We equip medical and veterinary practices, and they ask us for a bench microscope for smears, urine and parasites.
We need a binocular compound light microscope with its own light and 4X to 100X objectives.

1. Magnification of 40X to 1,000X in four steps, the last under oil. Objectives follow the usual standard: RMS thread 20.32 x 0.706 mm, 45 mm from shoulder to specimen, 160 mm tube, 0.17 mm cover glass, apertures 0.10, 0.25, 0.65 and 1.25. Eyepieces are 23.2 mm.
2. It takes slides of 75 to 76.2 x 25 to 26 x 1 to 1.2 mm, scans at least 65 x 45 mm, and shows position to 0.1 mm.
3. Objectives can be changed over any part of a slide in focus, without moving the slide away.
4. Coarse and fine focus for either hand. Fine focus moves at most 0.25 mm a turn. Focus doesn't drift, and a careless user can't crack a slide against a lens.
5. Eye spacing of 55 to 70 mm without refocusing, and at least 4 dioptres each way for one eye.
6. Adjustable light, at most 10 W from 110 to 240 V mains through a C14 cord. Filters of 31.5 mm, up to 2 mm thick, fit under the condenser.
7. One person carries it between rooms: at most 8 kg. It stands under a 470 mm shelf and needs at most 300 mm of bench width, wherever the stage is.
8. Rooms of 5 to 40 °C. Stage and knobs are wiped with 70% ethanol and get immersion oil on them.
9. We sell 2,000 a year at a middle price. Practices keep an instrument for many years, so wear must be adjustable.
10. The maker is a precision metalworking shop. It can't grind glass, and a few skilled fitters do all the alignment by hand.

The designer's answer:

## What the brief fixes

Heights above the bench follow from the 45 mm standard and the 470 mm shelf. I put the specimen at 196 mm in focus, the objective shoulder at 241 mm and the head seat at 286 mm. Lamp, condenser and stage share the space below the specimen.

Three load cases matter:

- **Stage weight.** I allow 2.5 kg for everything that rises. On a pinion of 4 mm pitch radius that is 25 N x 4 mm = 100 N mm, which must not turn the drive.
- **A heave on the coarse knob at a stop.** 1 N m gives 1,000 / 4 = 250 N at the rack.
- **A slide driven into a lens.** The lens must give way.

## Main choices

| Choice | Taken | Rejected, and why |
|---|---|---|
| What moves to focus | Stage, 26.4 mm | Nosepiece and head: the eyepieces would move with every focus change |
| Fine focus | Planetary train in the coarse knob | Two gear pairs fewer, as one fewer would end off the shaft's axis: 1.6 mm a turn against the 0.25 allowed |
| Eye spacing | Arms that swing about the incoming beam | Sliding tubes: from 55 to 70 mm each path grows 7.5 mm, or 12 dioptres at a 25 mm eyepiece |
| Frame | Cast aluminium | Cast iron, 2.7 times as dense: only 0.94 kg is spare under 8 kg, and any frame over 0.6 kg would use that up |
| Stage drive | Two coaxial knobs hung under the plate | One knob on each side of the stage: the hand must change place for each direction |

## A fine focus that can't sink

The coarse knob turns a 16-tooth pinion of module 0.5, so a turn is π x 8 = 25.1 mm. Behind the right knob a planet rolls in a 79-tooth ring gear, and three 47:16 pairs follow inside the knob. The ratio is 1 + 79/16 x (47/16)³ = 126, which gives 0.20 mm a turn. The fine knob has 100 divisions of 0.002 mm.

A wave washer of 103 N clamps the ring gear. At an assumed friction of 0.1, acting at about 13 and 8 mm radius, it holds 103 x 0.1 x 21 = 216 N mm, twice the stage's 100. A threaded ring adjusts it by 0.25 mm each way. In coarse focusing a drag spring locks the train and the ring gear slips. It also slips when the fine knob is turned on at a stop.

At 0.29 N m of slip the ring gear loads the planet with 290 / 15.8 = 18 N, and the next meshes with 6, 2 and 0.7 N. So the planet is steel, its wheel brass, and the two step gears acetal. The PA6 ring gear takes the same 18 N, about 18 / (3.5 x 0.4 x 0.5) = 26 MPa. Moist PA6 yields near 40, so its life under repeated slipping has to be tested.

The stage's weight keeps the rack on one tooth flank and removes backlash. The 250 N heave puts about 250 / (14 x 0.5 x 0.3) = 119 MPa on the pinion teeth, half of the 240 MPa or so at which stainless 303 yields.

## Guides that can be reset

The focus, stage Y and condenser guides are 60 degree dovetails; the slide carriage runs on two plain tongues. Two gibs guide the focus slide and are pushed up to it before they are screwed tight. The stage's Y guide and the condenser guide each have a brass strip with three set screws. Ball races would run more lightly, but dovetails need only milling and are reset with a hex key.

The stage plate travels 55 mm and its carriage 75 mm. Verniers with 0.9 mm divisions read against millimetre scales.

## Keeping glass from glass

A screw stops the stage 0.4 mm above focus. The 100X tip is only 0.3 mm above the specimen, less the cover glass, so contact is possible. With a 1.2 mm slide the 40X, at 0.7 mm, can touch too. Both long objectives therefore have tips that retract 2.5 mm. The spring's rate is 79,000 x 0.6⁴ / (8 x 13.4³ x 4) = 0.13 N/mm. Pressed 12 mm, it pushes with 1.6 N. At worst the slide's end stands 15 mm out over the stage opening: 1.6 x 15 / (25 x 1² / 6) = 6 MPa, where glass bears about 30. From below, the condenser stops 0.2 mm short of the slide.

The turret runs on balls, and a sprung ball drops into a vee every 90 degrees.

## Getting the image to two eyes

The standard puts the image 150 mm above the shoulder. My path is 45 mm to the head seat, 45 to the hinge, 37.5 across and 93 up the tube: about 220 mm. A negative tube lens and a relay lens carry the image on at about 1X.

A prism tilts the beam to 45 degrees. The arms swing on a 37.5 mm radius, from 75 mm level to 75 x cos 46° = 52 mm folded. A 128 N wave washer under each hinge stud holds them: at a friction of 0.1 on radii of about 13 and 14 mm it gives 346 N mm, enough for 1.3 kg at 37.5 mm on the 45 degree slope, far more than an arm. The left eyepiece rides on a helix of 12 mm lead, 3 mm each way. One dioptre is 25² / 1,000 = 0.625 mm, so that is 4.8 dioptres.

## Light and mains

A 3 W LED on a finned sink draws up to 0.7 A from a 5 V supply: 3.5 W, or about 4 W from the mains. The supply stands on the mains panel, off the floor. Frame and bottom plate are earthed.

## Pieces and processes at 2,000 a year

| Pieces | Material | Process | What it asks |
|---|---|---|---|
| Frame, stage bracket, condenser carrier | Aluminium A356 | Gravity die cast, seats milled | Draft, 1.1 mm of stock on seats |
| Head housing, arms, arm lids | Aluminium A380 | Die-cast, seats machined | Even walls, draft |
| Stage plate and base, focus slide | Aluminium 6061-T6 | Milled, hard anodised | Reach for the dovetail cutter |
| Condenser body, nose and mount; collector cell and ring; eyepiece barrels and caps | Aluminium 6061-T6 | Turned, anodised | Thread reliefs |
| Racks, focus gibs, bushes | Brass C360 | Milled or turned | Run-out for the tooth cutter |
| Turret, objective mounts and noses | Brass C360, chromed | Turned; turret ports cut on an angle plate | Thread and shoulder cut in one clamping |
| Focus pinion, planet gear | Stainless 303 | Turned, hobbed | Run-out for the hob |
| Knobs, covers | ABS; rear cover ABS V0 | Moulded | Draft, even walls |
| Step gears; ring gear | Acetal; PA6 | Moulded | Gate clear of the teeth |
| Bottom plate | Steel DC01, 2 mm | Laser-cut and bent, painted | One thickness |
| Slide holder; finger | Stainless 304; 301 | Laser-cut; finger tail bent | Flat parts |
| Feet | NBR | Moulded | Open recess |

Lenses, prisms, LED, supply, inlet, switch, wave washers, balls and standard screws are bought.

## Assembly

1. Build condenser and stage on the bracket, set their gibs, and fit the bracket to the frame with the focus slide.
2. Insert the focus drive from the right, set its end float with the left hub, and fit the knobs.
3. Fit lamp, bottom plate with electronics, rear cover and feet.
4. Build the nosepiece on the bench, screw it on from the head seat, and add the objectives. Each nose is turned in its mount until parfocal, then cemented.
5. Build the head, swing the side prisms with two screws each until the images agree, cement them, clamp the head and insert the eyepieces.

## Check against the brief

| Need | Verdict |
|---|---|
| 1. Magnification, threads, eyepieces | Met in sizes and powers; apertures and sharpness to be tested |
| 2. Slides, scan, reading | Met: jaw and sprung finger take 75 to 76.2 x 25 to 26 mm, and focusing takes up the thickness; scan 75 x 55 mm for 65 x 45; 0.1 mm |
| 3. Objective change anywhere | Met: the objectives swing past the slide finger's cap with about 2.7 mm to spare |
| 4. Focus | Met: both sides, 0.20 mm a turn, 1.6 N on the slide; drift to be tested |
| 5. Eyes | Met: 52 to 75 mm, 4.8 dioptres for the 4 asked |
| 6. Light and filters | Met: dimmed by a wheel, 4 W of the 10 allowed, 100 to 240 V through a C14 inlet; filter recess 32 mm wide, 2.1 mm deep, for 31.5 x 2 |
| 7. Mass and room | Met: 7.06 kg; at most 443 mm high, with both eyepiece arms swung fully to one side; 289 mm swept width |
| 8. Ethanol, oil, 5 to 40 °C | To be tested, mainly on ABS and grease |
| 9. Middle price, adjustable wear | Cost not worked out; release needs a priced parts list. Wear adjusts at the dovetails and the focus brake; **missed** at the slide carriage, where only a sprung plunger takes up play |
| 10. The shop | Met: lenses and prisms bought, diffuser cut from frosted sheet, alignment by screws and cement; castings and mouldings have to be ordered outside |

The cap over the slide finger's spring sets how far left the finger's pivot stands. With the pivot 25 mm nearer to the slide, the long objectives would meet the cap over about the left 20 mm of the slide, and the user would have to lower the stage first. The label end is rarely examined, but the brief asks for any part of the slide. With the pivot 5 mm nearer, the swinging objectives would only just clear the cap. With the rear corner of the label end under the lens, the cap's centre is 81.5 - 37.5 = 44 mm to the left of the optical axis, and a long objective swings past it at 19.5 mm. Cap and nose have radii of 8.75 and about 8 mm there, which leaves about 2.7 mm. The sweep is 289 mm instead of 264, still under 300. The finger is longer too: the spring's 40 N mm on a lever of 41 mm holds the slide with about 1 N, and that grip has to be tested.

For the miss in wear, the slide carriage needs a dovetail before release that can be reset like the stage's Y guide. Whether the stage plate has room for it has to be worked out, as the rack takes up half the width under the carriage. The model doesn't have this dovetail yet.

The left focus hub is held by two set screws on a smooth shaft, so that it can slide to set the float. A hard heave on the left knob may slip it, which needs a test.

design.py (build123d, millimetres) builds the pieces and their assembly, and ends with product, the parts list, where each made piece names the folder of its shop programs. Its other words: bodies: what moves as one, the first standing still; joins: how the copies of a body hold; joints: a tree, each at 0 in the pose drawn; after: joints that move first; stops: copies that meet at the end of a range; loops: pins that close a linkage; couples: gears, screws, belts and cables; followers: pushed along until they touch; springs: their two ends; order: each copy with the way it comes from, and how far; show: about six seconds of the product at work; along: threaded on before the wire is fixed; planet: wheels on a carrier; pushed: stays until it is moved on; bends: pressed aside as the other moves; yearly: how many are made in a year; spec: the ratings, loads, sizes and flows of such a product; aside: pushed off its place meanwhile; harnesses: wires and cables with their ends, holds and runs, cut to length. Part 1 of 4:

FILE: design.py
"""Binocular compound microscope, 4X to 100X. The optical axis is Z."""
from functools import cache
from math import acos, asin, atan2, cos, degrees, pi, radians, sin, sqrt, tan

from build123d import *


CUT, KEEP = Mode.SUBTRACT, Mode.INTERSECT
RIGHT, LEFT, BACK, FRONT, UP, DOWN = (1, 0, 0), (-1, 0, 0), (0, 1, 0), (0, -1, 0), (0, 0, 1), (0, 0, -1)
COARSE = {1.6: 0.35, 2: 0.4, 2.5: 0.45, 3: 0.5, 4: 0.7}  # metric thread pitches
PLAY, STOCK, DRAFT = 0.05, 1.1, 1.5
FILM, CEMENT = 0.01, 0.04  # grease in a guide once its gib is set; play of a lens that is centred in cement
GIB_W, GIB_H, GIB_ROOM = 2.7, 4.4, 3  # gib strips of the stage and the condenser
# Three-wave washers of 103 and 5 N: bore, outside, thickness, free height and gap
WAVE_WASHERS = {"Tension": (27, 35, 0.5, 1.8, 1.1), "Iris": (43, 45.8, 0.35, 2.35, 1.35)}
HINGE_WASHER, HINGE_GAP = (23.3, 29.4, 0.5, 1.5), 0.8  # three waves, which the stud of each arm squeezes to 128 N
WAVE_SPRING, WAVE_SEAT = (7, 10, 0.3, 4, 2), (10.4, 1.4)  # three turns, 35 N, under the turret and the Y and lift knobs; its recess

# Stand
FOOT_H, FLOOR, SEAT = 6, 8, 286
FRAME_BACK = [(122, FLOOR), (131, 45), (137, 85), (139.5, 130), (139.5, 170), (137.5, 198), (129, 222), (115, 244), (94, 263.5), (72, 277), (51, 284.5), (26, SEAT + STOCK)]
FRAME_THROAT = [(58, 238), (81, 221), (97, 197), (103, 168), (101, 134), (93, 110), (79, 94)]
FRAME_SIDE = [(49.5, 0), (46.5, 150), (38, 295)]
SLOPE = 20.5
DECK = Plane((0, 0, 60), RIGHT, (0, -sin(radians(SLOPE)), cos(radians(SLOPE))))  # top of the base
NOSE_Y, NOSE_LEAN = -69, 12
WINDOW_W, WINDOW_Z = 44, (119, 177)
VENTS, VENT_PITCH = 7, 6
SHROUD_TOP, SINK_H = 78, 32
COVER_ROWS = [(FLOOR, 48, 120), (45, 47.5, 129), (85, 47, 135), (130, 46, 137.5), (170, 44.5, 138), (198, 43, 138)]  # z, then x and y of the front edge
COVER_REAR, COVER_LEAN, COVER_WIDE, COVER_WALL = 176, 9, (85, 51), 2.5
COVER_SHELF, COVER_TONGUE = 150, (-39.7, 39.7, 121.5, 144)  # it roofs the mains bay up to the focus slide
PANEL = Pos(0, COVER_REAR, FLOOR) * Rot(COVER_LEAN - 90, 0, 180) * Pos(0, 0, -COVER_WALL)  # mains panel
FEET = [(-36, -51), (36, -51), (-64, 163), (64, 163)]
INLET_AT, SWITCH_AT = (14, 23), (-20, 23)
ROCKER_SWING, ROCKER_HALF, SWITCH_FLOOR = 15, 7.5, -12
PLUNGER_REACH, PLUNGER_NOSE, BLADE_SLOPE, BLADE_T = 9.5, 0.8, 20, 0.5  # the rocker's plunger snaps over the ridge of the contact blade
SWITCH_SPRING = dict(wire=0.35, outer=2.6, active_coils=9, free_length=9, fitted_length=6)
SUPPLY = PANEL * Pos(0, 60, -8) * Rot(0, 180, 0)  # on the mains panel, off the floor and clear of the vents
BOARD_AT, EARTH_AT = (-2, 37, 14), [(-42, 159), (-51, 146)]
BOARD_SIZE, BOARD_HOLES, POT_LUGS = (44, 32, 1.6), [(-17, -12), (-17, 12), (18, 12)], [(-15.1, -5), (-15.1, 5)]
WHEEL_Z = BOARD_AT[2] + BOARD_SIZE[2] + 6.5

# Focus
FOCUS_Y, FOCUS_Z, FOCUS_RANGE = 104, 69.5, (-9, 17.4)  # a slide is in focus at 17
FOCUS_GEAR = (0.5, 16)  # module and teeth: 25 mm a turn
FINE_MODULE, FINE_SMALL, FINE_LARGE = 0.4, 16, 47  # four stages give 126 to 1, 0.2 mm a turn
FINE_RING = FINE_LARGE + 2 * FINE_SMALL
PLANET_R = FINE_MODULE * (FINE_SMALL + FINE_LARGE) / 2
BUSH_X, HUB_X, HUB_T, KNOB_X, FINE_X = 46, 59.2, 4, 59, 83.5
RING_X, FINE_PINION_X, BUSH_FLATS, PINION_W = 54, 73.8, 14.1, 16
HUB_BOSS, FINE_SEAT, BUSH_LOCK, BACK_LEAN = 11, 78.9, -5.5, 8.3
TENSION_PITCH, TENSION_TRAVEL = 0.75, 0.25  # each way: the ring gear slips at 0.14 to 0.29 N m
GUIDE_Y, GUIDE_W = 113, 54
SLIDE_Y = GUIDE_Y + FILM
BEVEL = tan(radians(30))  # all dovetails are 60 degrees
NECK_Z = (WINDOW_Z[0] - FOCUS_RANGE[0], 152)

# Stage
STAGE_W, STAGE_Y, STAGE_Z = 142, (-63, 69), (163, 178)
BED_W, BED_Z = 89, (161.5, 167.5)
X_RANGE, Y_RANGE = (-37.5, 37.5), (-32, 23)
STAGE_GEAR = (0.4, 18)
STAGE_PITCH_R = STAGE_GEAR[0] * STAGE_GEAR[1] / 2
POST = (64, 42)
RAIL_X, RAIL_Y, RAIL_Z, TONGUE_Z = (-62, 104), 51.5, (172.5, 178.1), (174.3, 176.3)
X_STOP, Y_STOP = (52, 53.9), (-33, 10)
VERNIER_Y, X_VERNIER = -16, 15
HOLDER_SCREWS = [(-33, 50.5), (32, 50.5)]
PIVOT, FINGER_Z, FINGER_SWING, TAIL_ANGLE = (-81.5, 26), 178.15, 35, 162  # so far left that the objectives swing past its cap

# Condenser
LIFT_Y, LIFT_Z, LIFT_GEAR, LIFT_DROP = 54.5, 125, (0.4, 17), 24  # racked down, the condenser lifts out of its mount and passes under the stage
WAY_Y, WAY_W, WAY_DEPTH = 42, 30, 5
FORK_Z, FORK_BORE, CARRIER_POST = (126.5, 137), 51.6, (24, 33)  # the mount can be centred by 0.8 each way
SPIGOT_D, SPIGOT_Z, THUMB_Z = 36.95, 132.5, 134
FILTER_PIVOT, FILTER_T, FILTER_SWING = (-20.5, 28.5), 3.3, 92  # swung out, the whole seat is clear of the fork
FILTER_SPRING = (3.2, 8, 0.12, 1.1, 0.6)  # a bowed washer of 6.5 N
IRIS_Z, LEAVES, LEAF_STEP, LEAF_PIVOT, LEAF_PIN = 148, 6, 0.31, (19.8, 0), (18.7, 8.3)
LEAF_SWING, IRIS_SWING, LEVER_ANGLE = 29.5, 30, 228

# Nosepiece: RMS thread 20.32 x 0.706, 45 from shoulder to specimen
RMS = (20.32, 0.706)
APEX, TILT, SHOULDER, PAD = 289, 23, 48, 24
NOSEPIECE = Pos(0, 0, APEX) * Rot(-TILT, 0, 0)
PORTS = [Rot(0, 0, 90 * k) * Rot(TILT, 0, 0) * Pos(0, 0, -SHOULDER) for k in range(4)]
DISH_LIGHT, DISH_SCREWS, DISH_DOWELS, DISH_GRIP = (0, 14.5), [(-13, -2), (13, -2)], [(-23, 0), (23, 0)], 5
DETENT_Z, BALL_R, NOTCH_FLANK, NOTCH_FLOOR, RETRACT = -26.6, 30.5, 55, -28.9, 2.5
DETENT_W, DETENT_T, DETENT_BEND, DETENT_RADIUS, DETENT_TIP, DETENT_SCREWS = 4, 0.4, 48, 2, 2.5, (-4.5, 1)
DETENT_FLAT = BALL_R - sqrt(3) - DETENT_T  # the 4 ball sits in a hole of 2 in the leaf
RACE_R, RACE_BALLS = 30.47, 60  # the turret runs on a full ring of balls in grease

# Head: eyepiece tubes for the 23.2 standard
INCLINE, ARM_R, ARM_DROOP, ARM_FOLD = 45, 37.5, 20, 46  # eye spacing 75 level, 52 folded
HINGE = Pos(0, 0, 4) * Rot(90 - INCLINE, 0, 0) * Pos(0, 0, 41)
ARM_H, HUB_SPLIT, LID_H, TUBE_FOOT, TUBE_TOP = 64, 31, 5, 65.8, 103
LEFT_SEAT, RIGHT_SEAT, STOP_R, RHOMB, SCHMIDT = 6.7, 39, 13.8, 18, 29
STUD_THREAD, STUD_D, ARM_COVER = 22, 23, 1.2
PRISM_APEX = (SCHMIDT - 1) / (1 + sqrt(2))  # the beam then leaves along the hinge axis
DOVETAIL_D, DOVETAIL_H, CLAMP_Z = 42, 9, 280.5
DIOPTER_LEAD, DIOPTER_TRAVEL, HELIX_Z, HELIX_GROOVE = 12, 3, 71.2, (27.95, 25, 2.15)  # groove: crest, root and width

# Lenses: kind, diameter, centre thickness, focal length and the height of the flat face in its cell
INDEX = 1.517
LENSES = {
    # Each objective images a specimen 45 under its shoulder, below a 0.17 cover glass, 150 above the shoulder
    "Doublet 4X": ("achromat", 10, 3.5, 31, -8.5),
    "Doublet 10X": ("achromat", 10, 3, 21, -38), "Rear doublet 10X": ("achromat", 12, 3.5, 25, -23.5),
    "Front lens 40X": ("front", 4, 2.4, 4.5, -44.3), "Middle doublet 40X": ("achromat", 7, 2.5, 13, -40.2), "Rear doublet 40X": ("achromat", 8, 3, 20, -36.4),
    "Front lens 100X": ("oil immersion front", 2.5, 1.35, 2, -44.7), "Middle doublet 100X": ("achromat", 5, 1.6, 5.5, -43.25), "Rear doublet 100X": ("achromat", 6.5, 2, 11, -41.25),
    # This pair carries that image through the head at 1X
    "Tube lens": ("negative achromat", 18, 2, -75, -5), "Relay lens": ("achromat", 19, 3, 90, -27),
    # Together f 25, with the focus in the field stop
    "Field lens": ("field", 24, 5.5, 32, 5), "Eye lens": ("achromat eye", 27, 5.5, 60, 22),
    # Together f 11.8: they light the field of the 4X, and give NA 1.25 in oil behind the open iris
    "Condenser lens": ("aspheric condenser", 30, 12, 22, 165), "Condenser top lens": ("aplanatic condenser top", 14, 8.7, 11.6, 177.8),
}


def polar(r, angle):
    return r * cos(radians(angle)), r * sin(radians(angle))


def mirrored(points):
    """The whole outline from its right half."""
    return [*points, *[(-x, y) for x, y in points[::-1]]]


def drilled(d, depth, along, points, **more):
    return [dict(at=tuple(p), along=tuple(along), d=d, depth=depth, **more) for p in points]


def tapped(d, depth, along, points):
    return drilled(d - COARSE[d], depth + 2 * COARSE[d], along, points, tap=d, tap_depth=depth)


def reamed(d, depth, along, points):
    return drilled(round(d - 0.2, 1), depth, along, points, ream=d)


def facing(holes, thickness, **more):
    """Clearance holes through a piece that lies on these tapped ones."""
    return [dict(at=tuple(Vector(h["at"]) - Vector(h["along"]) * thickness), along=h["along"], d=h["tap"] + 0.4, depth=thickness + 0.5, **more) for h in holes]


def thread(male, d, pitch, z0, z1):
    return {"male": male, "d": d, "pitch": pitch, "from": [0, 0, z0], "to": [0, 0, z1]}


def spot(place, *point):
    return tuple((place * Pos(*point)).position)


def way(place, direction=UP):
    return tuple(Vector(spot(place, *direction)) - place.position)


def radial(holes, d, depth, r, angle, z, place=Pos()):
    """A hole toward the place's Z axis."""
    return holes(d, depth, way(place, (*polar(-1, angle), 0)), [spot(place, *polar(r, angle), z)])


def in_flanks(d, depth, x, z):
    """A tapped hole square to each drafted side of a prism box."""
    return [tapped(d, depth, (0, -side * cos(radians(1)), sin(radians(1))), [(x, side * (20 - (ARM_H - z) * tan(radians(1))), z)])[0] for side in (-1, 1)]


AXLE = Pos(0, FOCUS_Y, FOCUS_Z) * Location(Plane.YZ)
# Each gib strip: the middle of its running face, its ends and its screws
Y_GIB = (Pos((BED_Z[1] - STAGE_Z[0]) / 2 * BEVEL - BED_W / 2, 0, (BED_Z[1] + STAGE_Z[0]) / 2) * Rot(90, 0, 0), (-STAGE_Y[1], -STAGE_Y[0]), (-42, -7, 28))
WAY_GIB = (Pos(WAY_DEPTH / 2 * BEVEL - WAY_W / 2, WAY_Y + WAY_DEPTH / 2), (110, 161), (114, 136, 155))

# Screw holes
FRAME_FEET = tapped(4, 10, UP, [(*p, FLOOR) for p in FEET[:2]])
FRAME_PLATE = tapped(4, 10, UP, [(*p, FLOOR) for p in mirrored([(40, 104), (24.5, -58.5)])])
FRAME_EARTH = tapped(4, 9, (0, *polar(-1, -BACK_LEAN)), [(-39.5, 134.7, 66.2)])  # square to the back, beside the mains panel
FRAME_BUSH = radial(drilled, 3.4, 17, 31, -BACK_LEAN, BUSH_X + BUSH_LOCK, AXLE) + radial(tapped, 3, 9, 14, -BACK_LEAN, BUSH_X + BUSH_LOCK, AXLE)
BUSH_DIMPLE = radial(drilled, 3.05, 1, 6, -BACK_LEAN, BUSH_LOCK)
HUB_SCREWS = tapped(3, HUB_T + 1, DOWN, [(*polar(17.5, a), HUB_T) for a in (75, 180, 285)])
HUB_CLAMP = [radial(tapped, 3, 5, 7, a, 7.5)[0] for a in (0, 120)]
FRAME_GIBS = tapped(3, 6, FRONT, [(x, GUIDE_Y, z) for x in (33, -33) for z in (100, 140)])
FRAME_DISH = drilled(3.4, DISH_GRIP + 1, way(NOSEPIECE), [spot(NOSEPIECE, *at, -PAD) for at in DISH_SCREWS]) + reamed(3.02, 5.5, way(NOSEPIECE), [spot(NOSEPIECE, *at, -PAD) for at in DISH_DOWELS])
DISH_TAPS, DISH_PINS = tapped(3, 8.5, DOWN, [(*at, -PAD) for at in DISH_SCREWS]), reamed(2.98, 7, DOWN, [(*at, -PAD) for at in DISH_DOWELS])
DISH_LEAF = tapped(2, 5.5, way(Rot(0, 0, DETENT_BEND), BACK), [spot(Rot(0, 0, DETENT_BEND), x, -DETENT_FLAT, DETENT_Z) for x in DETENT_SCREWS])
FRAME_CLAMP = drilled(4.5, 6, LEFT, [(37, 0, CLAMP_Z)]) + tapped(4, 8, LEFT, [(31, 0, CLAMP_Z)])
CELL_SCREWS = tapped(3, 10, UP, [(x, 0, SHROUD_TOP) for x in (-25, 25)])
PANEL_SCREWS = tapped(3, 3, way(PANEL, DOWN), [spot(PANEL, *at) for at in mirrored([(48, 12), (28, 82)])])
PLATE_FEET = tapped(4, 4, UP, [(*p, FOOT_H) for p in FEET[2:]])
SUPPLY_EARS = [(-31, 0), (31, 0)]
PLATE_SUPPLY = tapped(3, 3, way(SUPPLY), [spot(SUPPLY, *at, -8) for at in SUPPLY_EARS])
PLATE_EARTH = tapped(4, 4, DOWN, [(*p, FLOOR) for p in EARTH_AT])
SINK_FOOT = tapped(3, 7, UP, [(x, 0, FLOOR) for x in (-5, 5)])
SINK_LED = tapped(3, 6, DOWN, [(x, 0, FLOOR + SINK_H) for x in (-9.5, 9.5)])
NECK_SCREWS = tapped(4, 10, FRONT, [(x, SLIDE_Y, 138) for x in (-11, 11)])
NECK_DOWELS = reamed(2.98, 7, FRONT, [(x, SLIDE_Y, 147) for x in (-14, 14)])
NECK_STOP = tapped(3, 12, DOWN, [(0, 107, NECK_Z[1])])
BRACKET_TOP = tapped(4, 10, DOWN, [(x, y, BED_Z[0]) for x in (-21, 21) for y in (50, 62)])
FOCUS_RACK_SCREWS = tapped(3, 7, FRONT, [(0, SLIDE_Y, z) for z in (44, 87)])
LIFT_RACK_SCREWS = tapped(2.5, 5, FRONT, [(0, WAY_Y + WAY_DEPTH - PLAY, z) for z in (117, 157.5)])
Y_GIB_SCREWS, WAY_GIB_SCREWS = (tapped(2.5, 12, RIGHT, [spot(place, -14, 0, z) for z in screws]) for place, _, screws in (Y_GIB, WAY_GIB))
BED_RACK = tapped(3, 7, UP, [(36, y, BED_Z[0]) for y in (16, 58)])
BED_VERNIER = tapped(2.5, 7, UP, [(x, VERNIER_Y, BED_Z[0]) for x in (-30, -37)])
BED_STOP = tapped(3, 7, UP, [(*Y_STOP, BED_Z[0])])
STAGE_BLOCK = tapped(3, 8, UP, [(66.5, POST[1] + y, STAGE_Z[0]) for y in (-13, 13)])
STAGE_STOP = tapped(3, 8, UP, [(*X_STOP, STAGE_Z[0])])
STAGE_PLUNGER = tapped(4, 14, FRONT, [(-20, STAGE_Y[1], 173.4)])
RAIL_RACK = tapped(2, 3.2, UP, [(x, 49, RAIL_Z[0]) for x in (42, 95)])
RAIL_HOLDER = tapped(3, 7, DOWN, [(*p, RAIL_Z[1]) for p in HOLDER_SCREWS])
FORK_SCREWS = [radial(tapped, 4, 10, 34, a, 131)[0] for a in (-28, 208, 35, 145)]
FORK_FILTER = tapped(3, 8, UP, [(*FILTER_PIVOT, FORK_Z[0])])
MOUNT_CLAMP = tapped(4, 9, BACK, [(0, -25, THUMB_Z)])
LEAF_PIVOTS = drilled(1.55, 1.75, DOWN, [(*polar(LEAF_PIVOT[0], 360 / LEAVES * k), IRIS_Z) for k in range(LEAVES)])
HOUSING_SCREWS = tapped(3, 8, UP, [(x, y, 4) for x in (-19, 19) for y in (-18, 18)])
LID_SCREWS = [tapped(2, 3.5, (0, -side, 0), [(ARM_R, 20 * side, ARM_H - 2.5)])[0] for side in (-1, 1)]
ARM_COVER_SCREWS = in_flanks(1.6, 3.5, 28, 6) + in_flanks(1.6, 3.5, 28, 57.5)
PLUG_ANGLES = (-130, 130)
PLUG_SCREWS = [radial(tapped, 2, 4, 19, a, HUB_SPLIT - 3.5)[0] for a in PLUG_ANGLES]
LID_DIMPLES = [dict(at=h["at"], along=h["along"], d=2.05, depth=5.05) for h in LID_SCREWS]
DIOPTER_STOP, DIOPTER_PIN = (tapped(2, 4, LEFT, [(16.5, 0, z)]) for z in (79.5, HELIX_Z))
CAP_SPRING = drilled(1, 1.8, UP, [(4.5, 1.2, 6)])
PLUG_STOP = reamed(1.98, 4.2, DOWN, [(*polar(STOP_R, -2 * ARM_DROOP), 0)])
PLUG_HOLES = PLUG_STOP + [radial(drilled, 2.05, 2.15, 16, a, -3.5)[0] for a in PLUG_ANGLES]

# Threads about a piece's own axis
THREADS = {
    "Collector cell": [thread(True, 56, 1, 87, 83)],
    "Collector ring": [thread(False, 56, 1, 81.5, 85.8)],
    "Focus bush": [thread(True, 14, TENSION_PITCH, 4.4, 0)],
    "Tension ring": [thread(False, 14, TENSION_PITCH, 0, 5.15)],
    "Knob post": [thread(True, 10, 0.75, 4.3, 1.3)],
    "Holder screw": [thread(True, 3, 0.5, -6, -0.9)],
    "Clamp screw": [thread(True, 4, 0.7, 0, 18)],
    "Condenser body": [thread(False, 47, 0.5, 156, 153)],
    "Condenser nose": [thread(True, 47, 0.5, 152.6, 155.1)],
    "Nosepiece dish": [thread(False, 4, 0.7, -43.4, -35)],
    "Turret stud": [thread(True, 4, 0.7, 7, 1.1)],
    "Objective mount": [thread(True, *RMS, 4.5, 1.1), thread(False, 19, 0.5, -16.5, -12.4)],
    **{f"Nose {kind}": [thread(True, 19, 0.5, -12.5, -15.6)] for kind in ("4X", "10X", "sprung")},
    "Lens sleeve": [thread(False, 11, 0.5, -41.5, -37.5)],
    **{f"Lens cell {power}": [thread(True, 11, 0.5, -38, -40.6)] for power in ("40X", "100X")},
    "Fine shaft": [thread(True, 2.5, 0.45, side * (FINE_SEAT + 5), side * (FINE_SEAT + 0.8)) for side in (1, -1)],
    **{name: [thread(True, STUD_THREAD, 0.75, -5, -1.3)] for name in ("Hinge stud", "Relay tube")},
    "Hinge plug": [thread(False, STUD_THREAD, 0.75, -6, 0)],
    "Eyepiece barrel": [thread(True, 30, 0.5, 25.5, 22.9)],
    "Eyepiece cap": [thread(False, 30, 0.5, 22, 25.1)],
}


# Features that many pieces use
def polygon(points, r=0):
    with BuildSketch() as sketch:
        Polygon(*points, align=None)
        if r:
            fillet(sketch.vertices(), r)
    return sketch.sketch


def prism(outline, z0, z1, plane=Plane.XY, taper=0, mode=Mode.ADD):
    """Extrudes a sketch, or the polygon through some points, from z0 to z1 over the plane."""
    sketch = polygon(outline) if isinstance(outline, list) else outline
    return extrude(plane.offset(z0) * sketch, abs(z1 - z0), plane.z_dir * (1 if z1 > z0 else -1), taper=taper, mode=mode)


def rectangle(x0, x1, y0, y1, r=0):
    return polygon([(x0, y0), (x1, y0), (x1, y1), (x0, y1)], r)


def tapered(first, z0, second, z1, plane=Plane.XY, mode=Mode.ADD):
    return loft([plane.offset(z0) * first, plane.offset(z1) * second], ruled=True, mode=mode)


def disc(d, at=(0, 0)):
    with BuildSketch() as sketch, Locations(at):
        Circle(d / 2)
    return sketch.sketch


def slot(a, b, width):
    with BuildSketch() as sketch:
        SlotCenterPoint((Vector(a) + Vector(b)) / 2, b, width)
    return sketch.sketch


def spin(*profile, mode=Mode.ADD):
    """Revolves (diameter, z) points about Z."""
    return revolve(Plane.XZ * polygon([(d / 2, z) for d, z in profile]), Axis.Z, mode=mode)


@cache
def turned(*profile, edge=0.2):
    """A round piece from (diameter, z) or (diameter, z, radius) points; its square outer edges are broken."""
    points = [Vector(p[0] / 2, p[1]) for p in profile]
    face = polygon(points).face()

    def square(k):
        a, b = points[k - 1] - points[k], points[(k + 1) % len(points)] - points[k]
        return (a + b).X < 0 and abs(a.dot(b)) < 1e-6 and min(a.length, b.length) > 2.6 * edge and face.is_inside(points[k] + (a.normalized() + b.normalized()) / 50)

    with BuildPart() as piece:
        with BuildSketch(Plane.XZ) as section:
            add(face)
            corners = [section.vertices().sort_by_distance(p)[0] for k, p in enumerate(points) if edge and len(profile[k]) == 2 and square(k)]
            if corners:
                chamfer(corners, edge)
            for d, z, radius in (p for p in profile if len(p) == 3):
                fillet(section.vertices().sort_by_distance((d / 2, z))[0], radius)
        revolve(axis=Axis.Z)
    return piece.part


def ring(bore, outside, length):
    return turned((bore, 0), (outside, 0), (outside, length), (bore, length), edge=0)


def mouth(hole):
    """The place of a hole's mouth, Z pointing out of it."""
    return Location(Plane(hole["at"], z_dir=-Vector(hole["along"])))


def hole_shape(h):
    d, depth, wide = h["d"], h["depth"], h.get("tap", h.get("ream", h["d"]))
    step, sunk = h.get("tap_depth", depth - 0.5), h.get("countersink", wide)
    profile = [(0, 0.5), (sunk, 0.5), (sunk, 0), (wide, (wide - sunk) / 2), (wide, -step), (d, -step), (d, -depth), (0, -depth - 0.3 * d)]
    return turned(*dict.fromkeys(profile), edge=0)


def drill(holes):
    add([mouth(hole) * hole_shape(hole) for hole in holes], mode=CUT)


def holed(blank, holes):
    with BuildPart() as piece:
        add(blank)
        drill(holes)
    return piece.part


def gear(module, teeth, inner=False):
    """Involute teeth at 20 degrees with 0.04 of backlash; the first lies on +X. inner: the opening of a ring gear."""
    pitch = module * teeth / 2
    base, root, tip = pitch * cos(radians(20)), pitch - (0.7 if inner else 1.25) * module, pitch + (1.25 if inner else 1) * module

    def point(r, k, side):
        roll = acos(min(base / r, 1))
        angle = 2 * pi * k / teeth + side * ((pi * module / 4 + (0.02 if inner else -0.02)) / pitch + tan(radians(20)) - radians(20) - tan(roll) + roll)
        return r * cos(angle), r * sin(angle)

    radii = sorted({root, max(base, root), pitch, tip})
    return polygon([point(r, k, side) for k in range(teeth) for side in (-1, 1) for r in radii[::-side]])


def rack_teeth(plane, module, gaps):
    """Cuts the numbered gaps: the plane's origin is on the pitch line, X runs along it and the teeth point to +Y."""
    half = [(pi * module / 4 + h * tan(radians(20)), h) for h in (-1.25 * module, 1.1 * module)]
    prism(Sketch([polygon([(x + k * pi * module, y) for x, y in mirrored(half)]).face() for k in gaps]), -20, 20, plane, mode=CUT)


def fluted(d, count, depth):
    steps = [(0, 0), (0.4, 0), (0.7, depth)]
    return polygon([polar(d / 2 - sunk, (k + part) * 360 / count) for k in range(count) for part, sunk in steps])


def dovetail(width, y_wide, y_narrow, gib=0):
    """gib: more room on the left."""
    return [(x - gib * (x < 0), y) for x, y in mirrored([(width / 2, y_wide), (width / 2 - abs(y_narrow - y_wide) * BEVEL, y_narrow)])]


GIB_SECTION = [(-y * BEVEL - back, y) for y, back in ((-GIB_H / 2, 0), (GIB_H / 2, 0), (GIB_H / 2, GIB_W), (-GIB_H / 2, GIB_W))]


def gib_dimples(screws):
    return drilled(2.55, 1.9, RIGHT, [(-GIB_W - 1, 0, z) for z in screws])


def gib_strip(_, ends, screws):
    """Three set screws in its dimples hold it, and take up the play and wear of the guide."""
    with BuildPart() as strip:
        prism(GIB_SECTION, *ends)
        drill(gib_dimples(screws))
    return strip.part


def lens_seat(name, to):
    """The bore for a lens, from its shoulder to a height."""
    _, d, _, _, z = LENSES[name]
    return [(d + CEMENT, z), (d + CEMENT, to)]


def bowed(half, front, corner, rear, r_front, r_rear):
    """A plan with straight sides and a convex front."""
    with BuildSketch() as plan:
        with BuildLine():
            Polyline((half, corner), (half, rear), (-half, rear), (-half, corner))
            ThreePointArc((-half, corner), (0, front), (half, corner))
        make_face()
        fillet(plan.vertices().group_by(Axis.Y)[0], r_front)
        fillet(plan.vertices().group_by(Axis.Y)[-1], r_rear)
    return plan.sketch


# Stand
def on_deck(y, below=0):
    return y, DECK.origin.Z + y * tan(radians(SLOPE)) - below


def on_pad(y):
    return y, APEX - (PAD + STOCK) / cos(radians(TILT)) - y * tan(radians(TILT))


@cache
def frame_profile():
    with BuildSketch() as side:
        with BuildLine():
            Spline(*FRAME_BACK, tangents=[polar(1, 75), (-1, 0)])
            Polyline(FRAME_BACK[-1], (-60, SEAT + STOCK), (-60, 277), (-45, 277))
            Spline((-45, 277), on_pad(-20), tangents=[(1, 0), polar(1, -TILT)])
            Line(on_pad(-20), on_pad(30))
            Spline(on_pad(30), *FRAME_THROAT, on_deck(40), tangents=[polar(1, -TILT), polar(-1, SLOPE)])
            Polyline(on_deck(40), on_deck(-80), (-80, 0), (FRAME_BACK[0][0] - FLOOR / tan(radians(75)), 0), FRAME_BACK[0])
        make_face()
    return side.sketch


@cache
def base_room():
    """The hollow of the base, with the lamp opening, the vents and the way of the focus rack"""
    plan = mirrored([(20, -58), (41, -34), (42.5, 86), (35, 94), (35, 150)])
    with BuildPart() as room:
        prism(polygon(plan, 4), 0, 90, taper=1)
        prism([(-70, 0), (160, 0), (160, 88), (84, 88), (62, 77), on_deck(40, 6), on_deck(-70, 6)], -50, 50, Plane.YZ, mode=KEEP)
        for hole in CELL_SCREWS:
            prism(disc(9, hole["at"][:2]), 51, 60, taper=-3, mode=CUT)
        prism(disc(36), 40, 72, taper=2)
        prism(rectangle(-9, 9, 104, 125, 2), 80, 110, taper=DRAFT)
        for k in range(VENTS):
            x = (k - VENTS // 2) * VENT_PITCH
            prism(slot((x, 56), (x, 79), 3), 68, 100, taper=1)
    return room.part


@cache
def column_room():
    with BuildPart() as room:
        prism(rectangle(-40, 40, 76, 183, 3), -GUIDE_Y - STOCK, -150, Plane.XZ, taper=-1)
        prism(rectangle(-38, 38, 161, 182, 3), -108, -120, Plane.XZ, taper=-1)
        prism(rectangle(-WINDOW_W / 2, WINDOW_W / 2, WINDOW_Z[0] + 0.1, WINDOW_Z[1] - 0.2, 2), -92, -120, Plane.XZ, taper=-1)
    return room.part


@cache
def hand_opening():
    with BuildPart() as room:
        tapered(rectangle(-26, 26, 206, 250, 6), -28, rectangle(-23, 23, 213, 233, 6), -145, Plane.XZ)
    return room.part


def light_path():
    return turned((0, 290), (34, 290), (33, 279, 2), (20, 279), (18.5, 255), (0, 255), edge=0)


@cache
def frame_casting():
    with BuildPart() as frame:
        prism(frame_profile(), -60, 60, Plane.YZ)
        with BuildSketch(Plane.XZ.offset(-150)):
            with BuildLine():
                ThreePointArc(*FRAME_SIDE)
                Polyline(FRAME_SIDE[2], (70, 295), (70, 0), FRAME_SIDE[0])
            make_face()
        flank = extrude(amount=250, dir=(*polar(-1, 89), 0), mode=Mode.PRIVATE)
        add([flank, flank.mirror(Plane.YZ)], mode=CUT)
        with BuildSketch(Plane((0, NOSE_Y - FLOOR * tan(radians(NOSE_LEAN)), 0))):
            with BuildLine():
                Line((0, 0), (17, 0))
                TangentArc((17, 0), (52, 16), tangent=(1, 0))
                Polyline((52, 16), (52, -40), (0, -40))
                mirror(about=Plane.YZ)
            make_face()
        extrude(amount=70, dir=(0, *polar(1, 90 - NOSE_LEAN)), mode=CUT)
        sides = [frame.faces().sort_by(Axis.X)[k] for k in (0, -1)]
        rims = [e for face in sides for e in face.edges() if e.center().Z > 1 and e.center().Y > -59]
        rear = [e for e in rims if e.bounding_box().max.Z > SEAT or e.center().Y > 115]
        brow = [e for e in frame.edges() if abs(DECK.to_local_coords(e.center()).Z) < 0.01 and e.center().Y < -50]
        fillet([e for e in rims if e not in rear] + brow, 6)
        fillet(rear, 3)
        prism(rectangle(-50, 50, -70, -20) - bowed(36.5, -43.5, -35, 20, 11, 1), 260, 295, mode=CUT)
        prism([on_pad(-50), on_pad(-20), (-20, 260), (-50, 260)], -50, 50, Plane.YZ, mode=CUT)
        split(bisect_by=Plane.XY.offset(FLOOR - STOCK))
        add([base_room(), column_room(), hand_opening(), light_path()], mode=CUT)
    return frame.part


HEAD_ENTRY = (4.5, 0)  # the dovetail goes in here and is pushed under the lip
GUIDE_PAD, PAD_ENDS = (-39, 39, 78, 168, 5), (-60, 36)


def make_frame():
    with BuildPart() as frame:
        add(frame_casting())
        prism(rectangle(-60, 60, -80, 150), FLOOR, SEAT, mode=KEEP)
        prism(disc(DOVETAIL_D + 0.6, HEAD_ENTRY), SEAT - DOVETAIL_H - 0.2, SEAT, mode=CUT)
        wide, low = DOVETAIL_D + 0.3, SEAT - DOVETAIL_H - 0.2
        spin((0, low), (wide, low), (wide - 16 * BEVEL, low + 8), (0, low + 8), mode=CUT)
        prism(slot(*[(y, -PAD - 10) for y in PAD_ENDS], 20), -50, 50, Plane(NOSEPIECE * Location(Plane.YZ)), mode=CUT)
        prism(rectangle(*GUIDE_PAD), -GUIDE_Y, -GUIDE_Y - 2, Plane.XZ, mode=CUT)
        prism(disc(12, (FOCUS_Y, FOCUS_Z)), -50, 50, Plane.YZ, mode=CUT)
        for side in (-1, 1):
            prism(disc(20, (FOCUS_Y, FOCUS_Z)), side * BUSH_X, side * 55, Plane.YZ, mode=CUT)
        for at in DISH_SCREWS:
            prism(disc(6.4, at), DISH_GRIP - PAD, 0, Plane(NOSEPIECE), mode=CUT)
        drill(FRAME_HOLES)
    return frame.part


FRAME_HOLES = (FRAME_FEET + FRAME_PLATE + FRAME_EARTH + FRAME_BUSH + FRAME_GIBS + FRAME_DISH + FRAME_CLAMP + drilled(11, 12, RIGHT, [(-48, BOARD_AT[1], WHEEL_Z)])
               + drilled(3.4, 12, UP, [(*h["at"][:2], 51) for h in CELL_SCREWS]))


@cache
def cover_body(wall):
    """The rear cover as a solid, or with a wall the room in it."""
    low, high = COVER_ROWS[0][0], COVER_ROWS[-1][0]
    with BuildPart() as body:
        for z, x, y in COVER_ROWS:
            wide = COVER_WIDE[0] + (COVER_WIDE[1] - COVER_WIDE[0]) * (z - low) / (high - low)
            rear = COVER_REAR - (z - low) * tan(radians(COVER_LEAN)) - wall / cos(radians(COVER_LEAN))
            with BuildSketch(Plane.XY.offset(z)) as section:
                Polygon(*mirrored([(x - 1.2 * wall, y - 8), (x - 1.2 * wall, y), (wide - 1.8 * wall, rear)]), align=None)
                fillet(section.vertices().group_by(Axis.Y)[-1], 3 - 0.8 * wall)
        loft()
        prism(mirrored([(38 - wall / 32, COVER_SHELF - wall), (39.5 - wall / 32, high - wall), (70, high - wall), (70, 210)]), -100, -180, Plane.XZ, mode=CUT)
    return body.part


COVER_FRONT = [(100, 0), (120.3, 0), (122.3, FLOOR), (131.5, 45), (137.5, 85), (140, 130), (141, 205), (100, 205)]
PANEL_NOTCH = mirrored([(40, 0), (39, 48)])
COVER_HOLES = facing(PANEL_SCREWS, COVER_WALL)


def cover_moulding():
    with BuildPart() as cover:
        add(cover_body(0))
        add(cover_body(COVER_WALL), mode=CUT)
        prism(COVER_FRONT, -90, 90, Plane.YZ, mode=CUT)
        prism(PANEL_NOTCH, -150, -180, Plane.XZ, mode=CUT)
        prism(rectangle(*COVER_TONGUE), COVER_SHELF - COVER_WALL, COVER_SHELF)
    return cover.part


def make_rear_cover():
    return holed(cover_moulding(), COVER_HOLES)


def bent_strip(lengths, angles, thickness, radius):
    """Side view of sheet that starts at the origin along X, with Y through its thickness."""
    with BuildSketch() as side:
        with BuildLine() as middle:
            last = Line((0, thickness / 2), (lengths[0], thickness / 2))
            for length, angle in zip(lengths[1:], angles):
                last = JernArc(last @ 1, last % 1, radius + thickness / 2, angle)
                last = Line(last @ 1, last @ 1 + (last % 1) * length)
        add(Shell.sweep(Edge.make_line((0, 0), (0, thickness)), middle.wire()).faces())
    return side.sketch


PLATE_T, FLANGE_W, FLANGE_H = FLOOR - FOOT_H, 110, 86
FLANGE_CUTS = [[(side * x, y) for x, y in ((36, 100), (36, 48), (39, 45), (60, 45), (60, 100))] for side in (-1, 1)]
STIFFENER_W, STIFFENER_H, STIFFENER_Y = 66, 15, (84, 166)
PLATE_BEND = spot(PANEL, 0, 0, 0)[1] + (spot(PANEL, 0, 0, 0)[2] - FOOT_H) * tan(radians(COVER_LEAN)) - 2 * PLATE_T * tan(radians(45 + COVER_LEAN / 2))
PLATE_PLAN = mirrored([(20, -65), (43, -56), (45, 121), (71, 158), (74, 172), (FLANGE_W / 2 + 2.5, 172), (FLANGE_W / 2 + 2.5, PLATE_BEND - 2), (FLANGE_W / 2, PLATE_BEND - 2), (FLANGE_W / 2, PLATE_BEND)])
PANEL_CUTS = [(INLET_AT, 32.2, 27.2), (SWITCH_AT, 19.2, 12.9)]
PLATE_CUTS = ([(h["at"][:2], h["tap"] + 0.5) for h in FRAME_FEET + FRAME_PLATE + SINK_FOOT] + [(polar(22, a), 5) for a in range(180, 361, 30)]
              + [((BOARD_AT[0] + x, BOARD_AT[1] + y), 4.2) for x, y in BOARD_HOLES] + [((x, y), 5) for x in (-12, 0, 12) for y in (60, 76)])  # the last drain what the vents let in
CLINCH = {3: (4.2, 6.3, 1.5), 4: (5.4, 7.9, 2)}  # self-clinching nuts: shank, body and height
PLATE_HOLES = [drilled(CLINCH[h["tap"]][0], 3, h["along"], [h["at"]])[0] for h in PANEL_SCREWS + PLATE_SUPPLY + PLATE_EARTH + PLATE_FEET]


def make_bottom_plate():
    with BuildPart() as plate:
        prism(PLATE_PLAN, FOOT_H, FLOOR)
        prism(Pos(PLATE_BEND - 1, FOOT_H) * bent_strip([1, FLANGE_H], [90 + COVER_LEAN], PLATE_T, PLATE_T), -FLANGE_W / 2, FLANGE_W / 2, Plane.YZ)
        for (x, y), w, h in PANEL_CUTS:
            prism(rectangle(x - w / 2, x + w / 2, y - h / 2, y + h / 2), 1, -3, Plane(PANEL), mode=CUT)
        for corner in FLANGE_CUTS:
            prism(corner, 1, -3, Plane(PANEL), mode=CUT)
        for at, d in PLATE_CUTS:
            prism(disc(d, at), FOOT_H, FLOOR, mode=CUT)
        drill(PLATE_HOLES)
    return plate.part


def make_plate_stiffener():  # a channel that carries the rear feet from the frame's heel
    half = STIFFENER_W / 2
    with BuildPart() as channel:
        prism(rectangle(-half, half, FLOOR, 40, 2 * PLATE_T) - rectangle(PLATE_T - half, half - PLATE_T, FLOOR + PLATE_T, 50, PLATE_T), -STIFFENER_Y[0], -STIFFENER_Y[1], Plane.XZ)
        split(bisect_by=Plane.XY.offset(FLOOR + STIFFENER_H), keep=Keep.BOTTOM)
    return channel.part


def make_foot():
    return turned((9, 0), (14.5, 0, 1.5), (16, FOOT_H), (4.2, FOOT_H), (4.2, 4), (8.6, 4), edge=0)


def make_nameplate():
    with BuildPart() as plate:
        prism(rectangle(-17, 17, -11, 11, 3), 0, 0.5)
    return plate.part


@cache
def shroud_body(wall):
    with BuildPart() as body:
        tapered(bowed(40.5 - wall, -52 + wall, -37 + wall, 32 - wall, 12 - wall, 8 - wall), 36, bowed(38 - wall, -44 + wall, -30 + wall, 30 - wall, 12 - wall, 8 - wall), SHROUD_TOP - wall)
        fillet(body.faces().sort_by(Axis.Z)[-1].edges(), 3.5 - wall)
        split(bisect_by=DECK)
    return body.part


def make_lamp_shroud():
    with BuildPart() as shroud:
        add(shroud_body(0))
        add(shroud_body(2.2), mode=CUT)
        for hole in CELL_SCREWS:  # spacer bosses
            prism(disc(7.5, hole["at"][:2]), SHROUD_TOP - 1, 55, taper=1)
            prism(disc(3.4, hole["at"][:2]), SHROUD_TOP, 55, taper=-0.6, mode=CUT)
        prism(disc(38), SHROUD_TOP, 70, taper=-1, mode=CUT)
        split(bisect_by=DECK)
    return shroud.part


def make_collector_cell():
    return holed(turned((37, SHROUD_TOP), (58, SHROUD_TOP), (58, 81.5), (54.6, 81.5), (54.6, 83), (56, 83), (56, 87), (44.1, 87), (44.1, 85), (40.1, 85), (40.1, 79.5), (37, 79.5)), CELL_SCREWS)


def make_collector_ring():
    return turned((56, 81.5), (65, 81.5), (65, 90, 4), (43.5, 90), (42, 89), (42, 87.7), (56, 87.7))


def make_diffuser():
    return ring(0, 40, 2)


def make_heat_sink():
    fins = [(d, FLOOR + z + step) for z in (4, 9, 14, 19) for d, step in ((32, 0), (18, 0), (18, 3), (32, 3))]
    return holed(turned((0, FLOOR), (32, FLOOR), *fins, (32, FLOOR + SINK_H), (0, FLOOR + SINK_H), edge=0), SINK_FOOT + SINK_LED)


def make_dimmer_board():
    with BuildPart() as board:
        w, h, t = BOARD_SIZE
        prism(rectangle(-w / 2, w / 2, -h / 2, h / 2), 0, t)
        for d, places in ((3.2, BOARD_HOLES), (1.9, POT_LUGS)):
            for at in places:
                prism(disc(d, at), 0, t, mode=CUT)
    return board.part


def d_shaft(d, flat=1.5):
    return disc(d) - rectangle(flat, 4, -4, 4)


def d_bore(d, flat=1.5):
    """A crush rib on its flat takes up the play."""
    return d_shaft(d, flat) - polygon([(flat - 0.25, 0), (flat, -0.4), (flat, 0.4)])


def make_brightness_wheel():
    with BuildPart() as wheel:
        tapered(fluted(27, 24, 0.6), 0, fluted(26.6, 24, 0.6), 8)
        spin((0, 0), (22.4, 0), (22, 6), (0, 6), mode=CUT)
        spin((0, -17), (9, -17), (9.6, 6), (0, 6))
        prism(d_bore(5.95), -17, -9.6, mode=CUT)
        prism(disc(6.6), -17, -14.2, taper=4, mode=CUT)
        spin((0, -7), (5, -7), (5.6, 8), (0, 8), mode=CUT)
    return wheel.part


# Focus drive. Its round pieces lie along Z, which points out of the frame.
# Fine: the planet rolls in the ring gear, which the tension washer holds. Coarse: the drag spring locks the train and the ring gear slips.
# For service the knobs and the clamp hub unscrew, and with the bush screw out the drive draws out to the right.
def bush_blank():
    return turned((6.5, -11), (11.97, -11), (11.97, 0), (14, 0), (14, 4.4), (13, 4.4), (13, 5.65), (15.5, 5.65), (15.5, 9.3), (17.4, 9.3), (17.4, 11.3), (10, 11.3), (10, 13.15), (6.5, 13.15), edge=0)


def make_focus_bush():
    with BuildPart() as bush:
        add(bush_blank())
        prism(rectangle(-10, 10, -BUSH_FLATS / 2, BUSH_FLATS / 2), -12, 14, mode=KEEP)
        drill(BUSH_DIMPLE)
    return bush.part


def make_tension_plate():  # keyed to the bush, so that the ring gear can't turn the tension ring
    with BuildPart() as plate:
        prism(disc(34.8) - (disc(15.8) & rectangle(-10, 10, -BUSH_FLATS / 2 - 0.15, BUSH_FLATS / 2 + 0.15)), 0, 1.5)
    return plate.part


def make_tension_ring():  # the right one sets the friction; the left one is screwed home as a plain collar
    return turned((14, 0), (19, 0), (19, 3.2), (56, 3.2), (56, 12.2, 1.5), (37, 12.2), (37, 6.4), (35.4, 6.4), (35.4, 5.15), (14, 5.15))


def make_pinion_shaft():
    right, left = HUB_X + HUB_T, -HUB_X - HUB_BOSS
    with BuildPart() as shaft:
        prism(gear(*FOCUS_GEAR) - disc(3.2), -PINION_W / 2, PINION_W / 2)
        add(turned((6.46, HUB_X), (6.05, HUB_X), (6.05, right), (3.2, right), (3.2, left), (5.97, left), (5.97, 1 - HUB_X), (6.46, 1 - HUB_X)))
    return shaft.part


HUB_BEARING = reamed(5, 6, DOWN, [(PLANET_R, 0, HUB_T)])
PLANET_W, WHEEL_W, KNOB_PAD = 3.55, 2.6, 25.4


def make_knob_hub():
    return holed(turned((6, 0), (48, 0), (48, HUB_T), (6, HUB_T)), HUB_BEARING + HUB_SCREWS)


def make_clamp_hub():  # it is slid up to the bush to set the end float
    return holed(turned((6, 0), (48, 0), (48, HUB_T), (14, HUB_T), (14, HUB_BOSS), (6, HUB_BOSS)), HUB_CLAMP + HUB_SCREWS)


def make_ring_gear():
    with BuildPart() as cup:
        add(ring(15.7, 36, 5))
        prism(gear(FINE_MODULE, FINE_RING, inner=True), 1.3, 5, mode=CUT)
    return cup.part


def make_step_gear():
    with BuildPart() as pair:
        prism(gear(FINE_MODULE, FINE_SMALL), -7.9, 0)
        prism(gear(FINE_MODULE, FINE_LARGE), 0, 2)
        prism(disc(5.4), 2, 2.6)
        prism(disc(3.12), -8, 3, mode=CUT)
    return pair.part


def make_planet_gear():  # it rolls in the ring gear, and its journal runs in the knob hub
    with BuildPart() as pinion:
        add(turned((2.98, 1), (4.96, 1), (4.96, 7.9), (4.54, 7.9), (4.54, 7.9 + WHEEL_W), (2.98, 7.9 + WHEEL_W)))
        prism(gear(FINE_MODULE, FINE_SMALL) - disc(2.98), 0, PLANET_W)
    return pinion.part


def make_planet_wheel():
    with BuildPart() as wheel:
        prism(gear(FINE_MODULE, FINE_LARGE) - disc(4.5), 0, WHEEL_W)
    return wheel.part


def make_fine_pinion():
    with BuildPart() as pinion:
        prism(gear(FINE_MODULE, FINE_SMALL) - disc(2.52), 0, FINE_SEAT - FINE_PINION_X)
    return pinion.part


def make_fine_shaft():
    end = [(1.9, FINE_SEAT), (1.9, FINE_SEAT + 0.8), (2.5, FINE_SEAT + 0.8), (2.5, FINE_SEAT + 5), (0, FINE_SEAT + 5)]
    return turned((3, -FINE_SEAT), (3, FINE_PINION_X), (2.56, FINE_PINION_X), (2.56, FINE_SEAT), *end, *[(d, -z) for d, z in end[::-1]])


def make_coarse_knob():
    with BuildPart() as knob:
        tapered(fluted(54.5, 64, 0.6), 0, fluted(50.5, 64, 0.6), 24)
        spin((0, 0), (48.25, 0), (48.15, HUB_T + 0.2), (47, HUB_T + 0.2), (45, 22), (11, 22), (10.8, 20), (7.6, 20), (7.7, 24), (0, 24), mode=CUT)
        tapered(*[v for z, half in ((21, 0.3), (24, 0.4)) for v in (Rot(0, 0, 175.5) * rectangle(24.6 - half, 27, -half, half), z)], mode=CUT)  # index of the fine scale
        prism(disc(6.2, (PLANET_R, 0)), 22, 17.9, taper=1)  # outer bearing of the planet pin
        add(Pos(PLANET_R, 0) * turned((0, 17.9), (4.3, 17.9), (3.15, 18.9), (3.15, 24), (0, 24), edge=0), mode=CUT)
        for hole in HUB_SCREWS:
            prism(disc(6.6, hole["at"][:2]), 22.5, HUB_T + 0.2, taper=0.6)
            prism(disc(6.6, hole["at"][:2]), 23.5, KNOB_PAD, taper=1)
            prism(disc(3.3, hole["at"][:2]), KNOB_PAD, HUB_T, taper=-0.55, mode=CUT)
    return knob.part


def make_fine_knob():
    with BuildPart() as knob:
        with BuildSketch(Plane.XZ):
            with BuildLine():
                Polyline((0, 12.7), (0, 10), (1.55, 10), (1.71, 1), (1.71, FINE_SEAT - FINE_X), (3.5, FINE_SEAT - FINE_X), (3.65, 10.5), (12, 9.5), (21, 7), (22.6, 0), (24.8, 0), (23, 8.5))
                TangentArc((0, 12.7), (23, 8.5), tangent=(1, 0))
            make_face()
        revolve(axis=Axis.Z)
        ticks = [prism([(24.85 - 0.2 * h, 0), (26, 0), (26, h), (24.8 - 0.2 * h, h)], -0.15, 0.15, Plane.XZ, mode=Mode.PRIVATE) for h in (3, 2)]
        add([Rot(0, 0, 3.6 * k) * ticks[k % 5 > 0] for k in range(100)], mode=CUT)  # 0.002 mm each
    return knob.part


NECK_GRIP = 3.8
SLIDE_HOLES = facing(NECK_SCREWS, NECK_GRIP) + facing(FOCUS_RACK_SCREWS, 8) + reamed(3.02, 9, BACK, [h["at"] for h in NECK_DOWELS])
GIB_HOLES = facing(FRAME_GIBS[:2], 7)


def make_focus_slide():
    with BuildPart() as slide:
        prism(mirrored([(GUIDE_W / 2 - BEVEL, 0), (GUIDE_W / 2 - BEVEL, 1), (GUIDE_W / 2 - 8 * BEVEL, 8)]), 40, 158, Plane((0, SLIDE_Y, 0)))
        for hole in NECK_SCREWS:
            prism(disc(7.6), NECK_GRIP, 9, Plane(mouth(hole)), mode=CUT)
        drill(SLIDE_HOLES)
    return slide.part


def make_focus_gib():  # it is pushed up to the slide within its screw holes
    edge = GUIDE_W / 2 + 2 * FILM
    with BuildPart() as gib:
        prism([(edge, 0), (38, 0), (38, 7), (edge - 6 * BEVEL, 7), (edge - 6 * BEVEL, 6)], 89, 151, Plane((0, GUIDE_Y, 0)))
        drill(GIB_HOLES)
    return gib.part


# Each rack: its pitch plane, module and gaps
FOCUS_RACK = (Plane((0, FOCUS_Y + FOCUS_GEAR[0] * FOCUS_GEAR[1] / 2, FOCUS_Z), UP, RIGHT), FOCUS_GEAR[0], range(-13, 9))
LIFT_RACK = (Plane((0, LIFT_Y - LIFT_GEAR[0] * LIFT_GEAR[1] / 2, LIFT_Z), UP, LEFT), LIFT_GEAR[0], range(-3, 23))
X_RACK = (Plane((POST[0] + pi * STAGE_GEAR[0] / 2, POST[1] + STAGE_PITCH_R, 171), RIGHT, DOWN), STAGE_GEAR[0], range(-32, 31))
Y_RACK = (Plane((POST[0] - STAGE_PITCH_R, POST[1], 160), BACK, DOWN), STAGE_GEAR[0], range(-28, 21))


def make_focus_rack():
    with BuildPart() as rack:
        prism(rectangle(-7, 7, FOCUS_RACK[0].origin.Y - FOCUS_GEAR[0], SLIDE_Y), 40, 91)
        rack_teeth(*FOCUS_RACK)
        drill(FOCUS_RACK_SCREWS)
    return rack.part


# Stage bracket and condenser
OVER_NECK = [(95, NECK_Z[1]), (200, NECK_Z[1]), (200, 170), (94, 170)]

def bracket_casting():
    top = BED_Z[0] + STOCK
    with BuildPart() as bracket:
        prism(rectangle(-27.5, 27.5, WAY_Y - 2, 96, 1), top, 110, taper=1)
        prism([(82, 110), (100, 110), (100, 146)], -30, 30, Plane.YZ, mode=CUT)
        prism(rectangle(-19.5, 19.5, 85, GUIDE_Y + 1.4, 1), NECK_Z[1], NECK_Z[0], taper=1)
        prism(OVER_NECK, -30, 30, Plane.YZ, mode=CUT)
        prism(rectangle(-21, 21, 68, 87, 5), top, 126, taper=3, mode=CUT)
    return bracket.part


# The rack's channel and its floor; the head of the upper rack screw lands in the deeper part
RACK_POCKETS = [((-4.7, 4.7, 100, 170, 3.2), 52.2), ((-4.7, 4.7, LIFT_RACK_SCREWS[1]["at"][2] - 2.5 - LIFT_DROP, 170, 3.2), 54.5)]
LIFT_BORES = ((1, 8.5, 12.5, 26.5), (-1, 6, WAVE_SEAT[0], 26.5 - WAVE_SEAT[1]))  # side, bore, and the size and place of its spot face
LIFT_BORE_END = -6.5
BRACKET_HOLES = NECK_SCREWS + NECK_DOWELS + NECK_STOP + BRACKET_TOP + WAY_GIB_SCREWS


def make_stage_bracket():
    with BuildPart() as bracket:
        add(bracket_casting())
        prism(rectangle(-30, 30, WAY_Y, SLIDE_Y), 100, BED_Z[0], mode=KEEP)
        prism(dovetail(WAY_W, WAY_Y + WAY_DEPTH, WAY_Y, GIB_ROOM), 100, 170, mode=CUT)
        for plan, floor in RACK_POCKETS:
            prism(rectangle(*plan), -WAY_Y, -floor, Plane.XZ, mode=CUT)
        for side, bore, d, face in LIFT_BORES:
            drill(reamed(bore, face - side * LIFT_BORE_END, (-side, 0, 0), [(side * face, LIFT_Y, LIFT_Z)]))
            prism(disc(d, (LIFT_Y, LIFT_Z)), side * face, side * 30, Plane.YZ, mode=CUT)
        drill(BRACKET_HOLES)
    return bracket.part


def carrier_casting():
    (low, high), (half, front) = FORK_Z, CARRIER_POST
    with BuildPart() as carrier:
        spin((0, low), (68, low), (67.4, high + 1), (0, high + 1))
        prism(mirrored([(19, -5), (19, -23.5), (40, -23.5), (40, -40)]), low, 140, taper=-DRAFT, mode=CUT)
        prism(rectangle(-half, half, 20, front + 1), low, high + 1, taper=1)
        spin((0, low), (49.4, low), (50, high + 1), (0, high + 1), mode=CUT)
        for end in (111.5, BED_Z[0] + STOCK):
            prism(rectangle(-half, half, front, WAY_Y + WAY_DEPTH + 1.4), low, end, taper=1)
    return carrier.part


CARRIER_WAY = (WAY_W - 2 * (PLAY * BEVEL + FILM), WAY_Y + WAY_DEPTH - PLAY, WAY_Y - FILM)
FLANGE_SEAT = FORK_BORE + 14


def make_condenser_carrier():
    with BuildPart() as carrier:
        add(carrier_casting())
        split(bisect_by=Plane.XY.offset(BED_Z[0]), keep=Keep.BOTTOM)  # stops the top lens 0.2 under the slide
        prism(rectangle(-30, 30, CARRIER_WAY[2], 60) - polygon(dovetail(*CARRIER_WAY)), 100, 170, mode=CUT)
        spin((0, 120), (FORK_BORE, 120), (FORK_BORE, FORK_Z[1]), (FLANGE_SEAT, FORK_Z[1]), (FLANGE_SEAT, 140), (0, 140), mode=CUT)
        drill(FORK_SCREWS + FORK_FILTER + LIFT_RACK_SCREWS)
    return carrier.part


LIFT_RACK_T = LIFT_RACK[0].origin.Y + LIFT_GEAR[0] - (WAY_Y + WAY_DEPTH - PLAY)
LIFT_RACK_HOLES = facing(LIFT_RACK_SCREWS[:1], LIFT_RACK_T, countersink=5.7) + facing(LIFT_RACK_SCREWS[1:], LIFT_RACK_T)


def make_lift_rack():
    with BuildPart() as rack:
        prism(rectangle(-4, 4, 0, LIFT_RACK_T), 113.3, 161, Plane((0, WAY_Y + WAY_DEPTH - PLAY, 0)))
        rack_teeth(*LIFT_RACK)
        drill(LIFT_RACK_HOLES)
    return rack.part


LIFT_CENTRE = drilled(3, 1, DOWN, [(0, 0, 27.8)])
# Each knob's seat: shaft, flat, length of the hub, and the groove, outside and thickness of its DIN 6799 clip
SMALL_SEAT, Y_SEAT = (3.96, 1.5, 14, (3.2, 7, 0.6)), (5.96, 2.6, 17.4, (5, 11, 0.7))
LIFT_KNOB_Z, X_FLAT, Y_FLAT, LIFT_FLAT = -27.1, -59, -32, -27


def knob_end(seat, top):
    """The end of a shaft with its clip groove, for a knob whose top is at that height."""
    d, _, hub, (groove, _, clip) = seat
    low = top - hub - clip
    return [(d, low - 1.5), (d, low), (groove, low), (groove, low + clip + PLAY), (d, low + clip + PLAY)]


def knob_flat(seat, top):
    prism(rectangle(seat[1], 4, -4, 4), top, top - 30, mode=CUT)
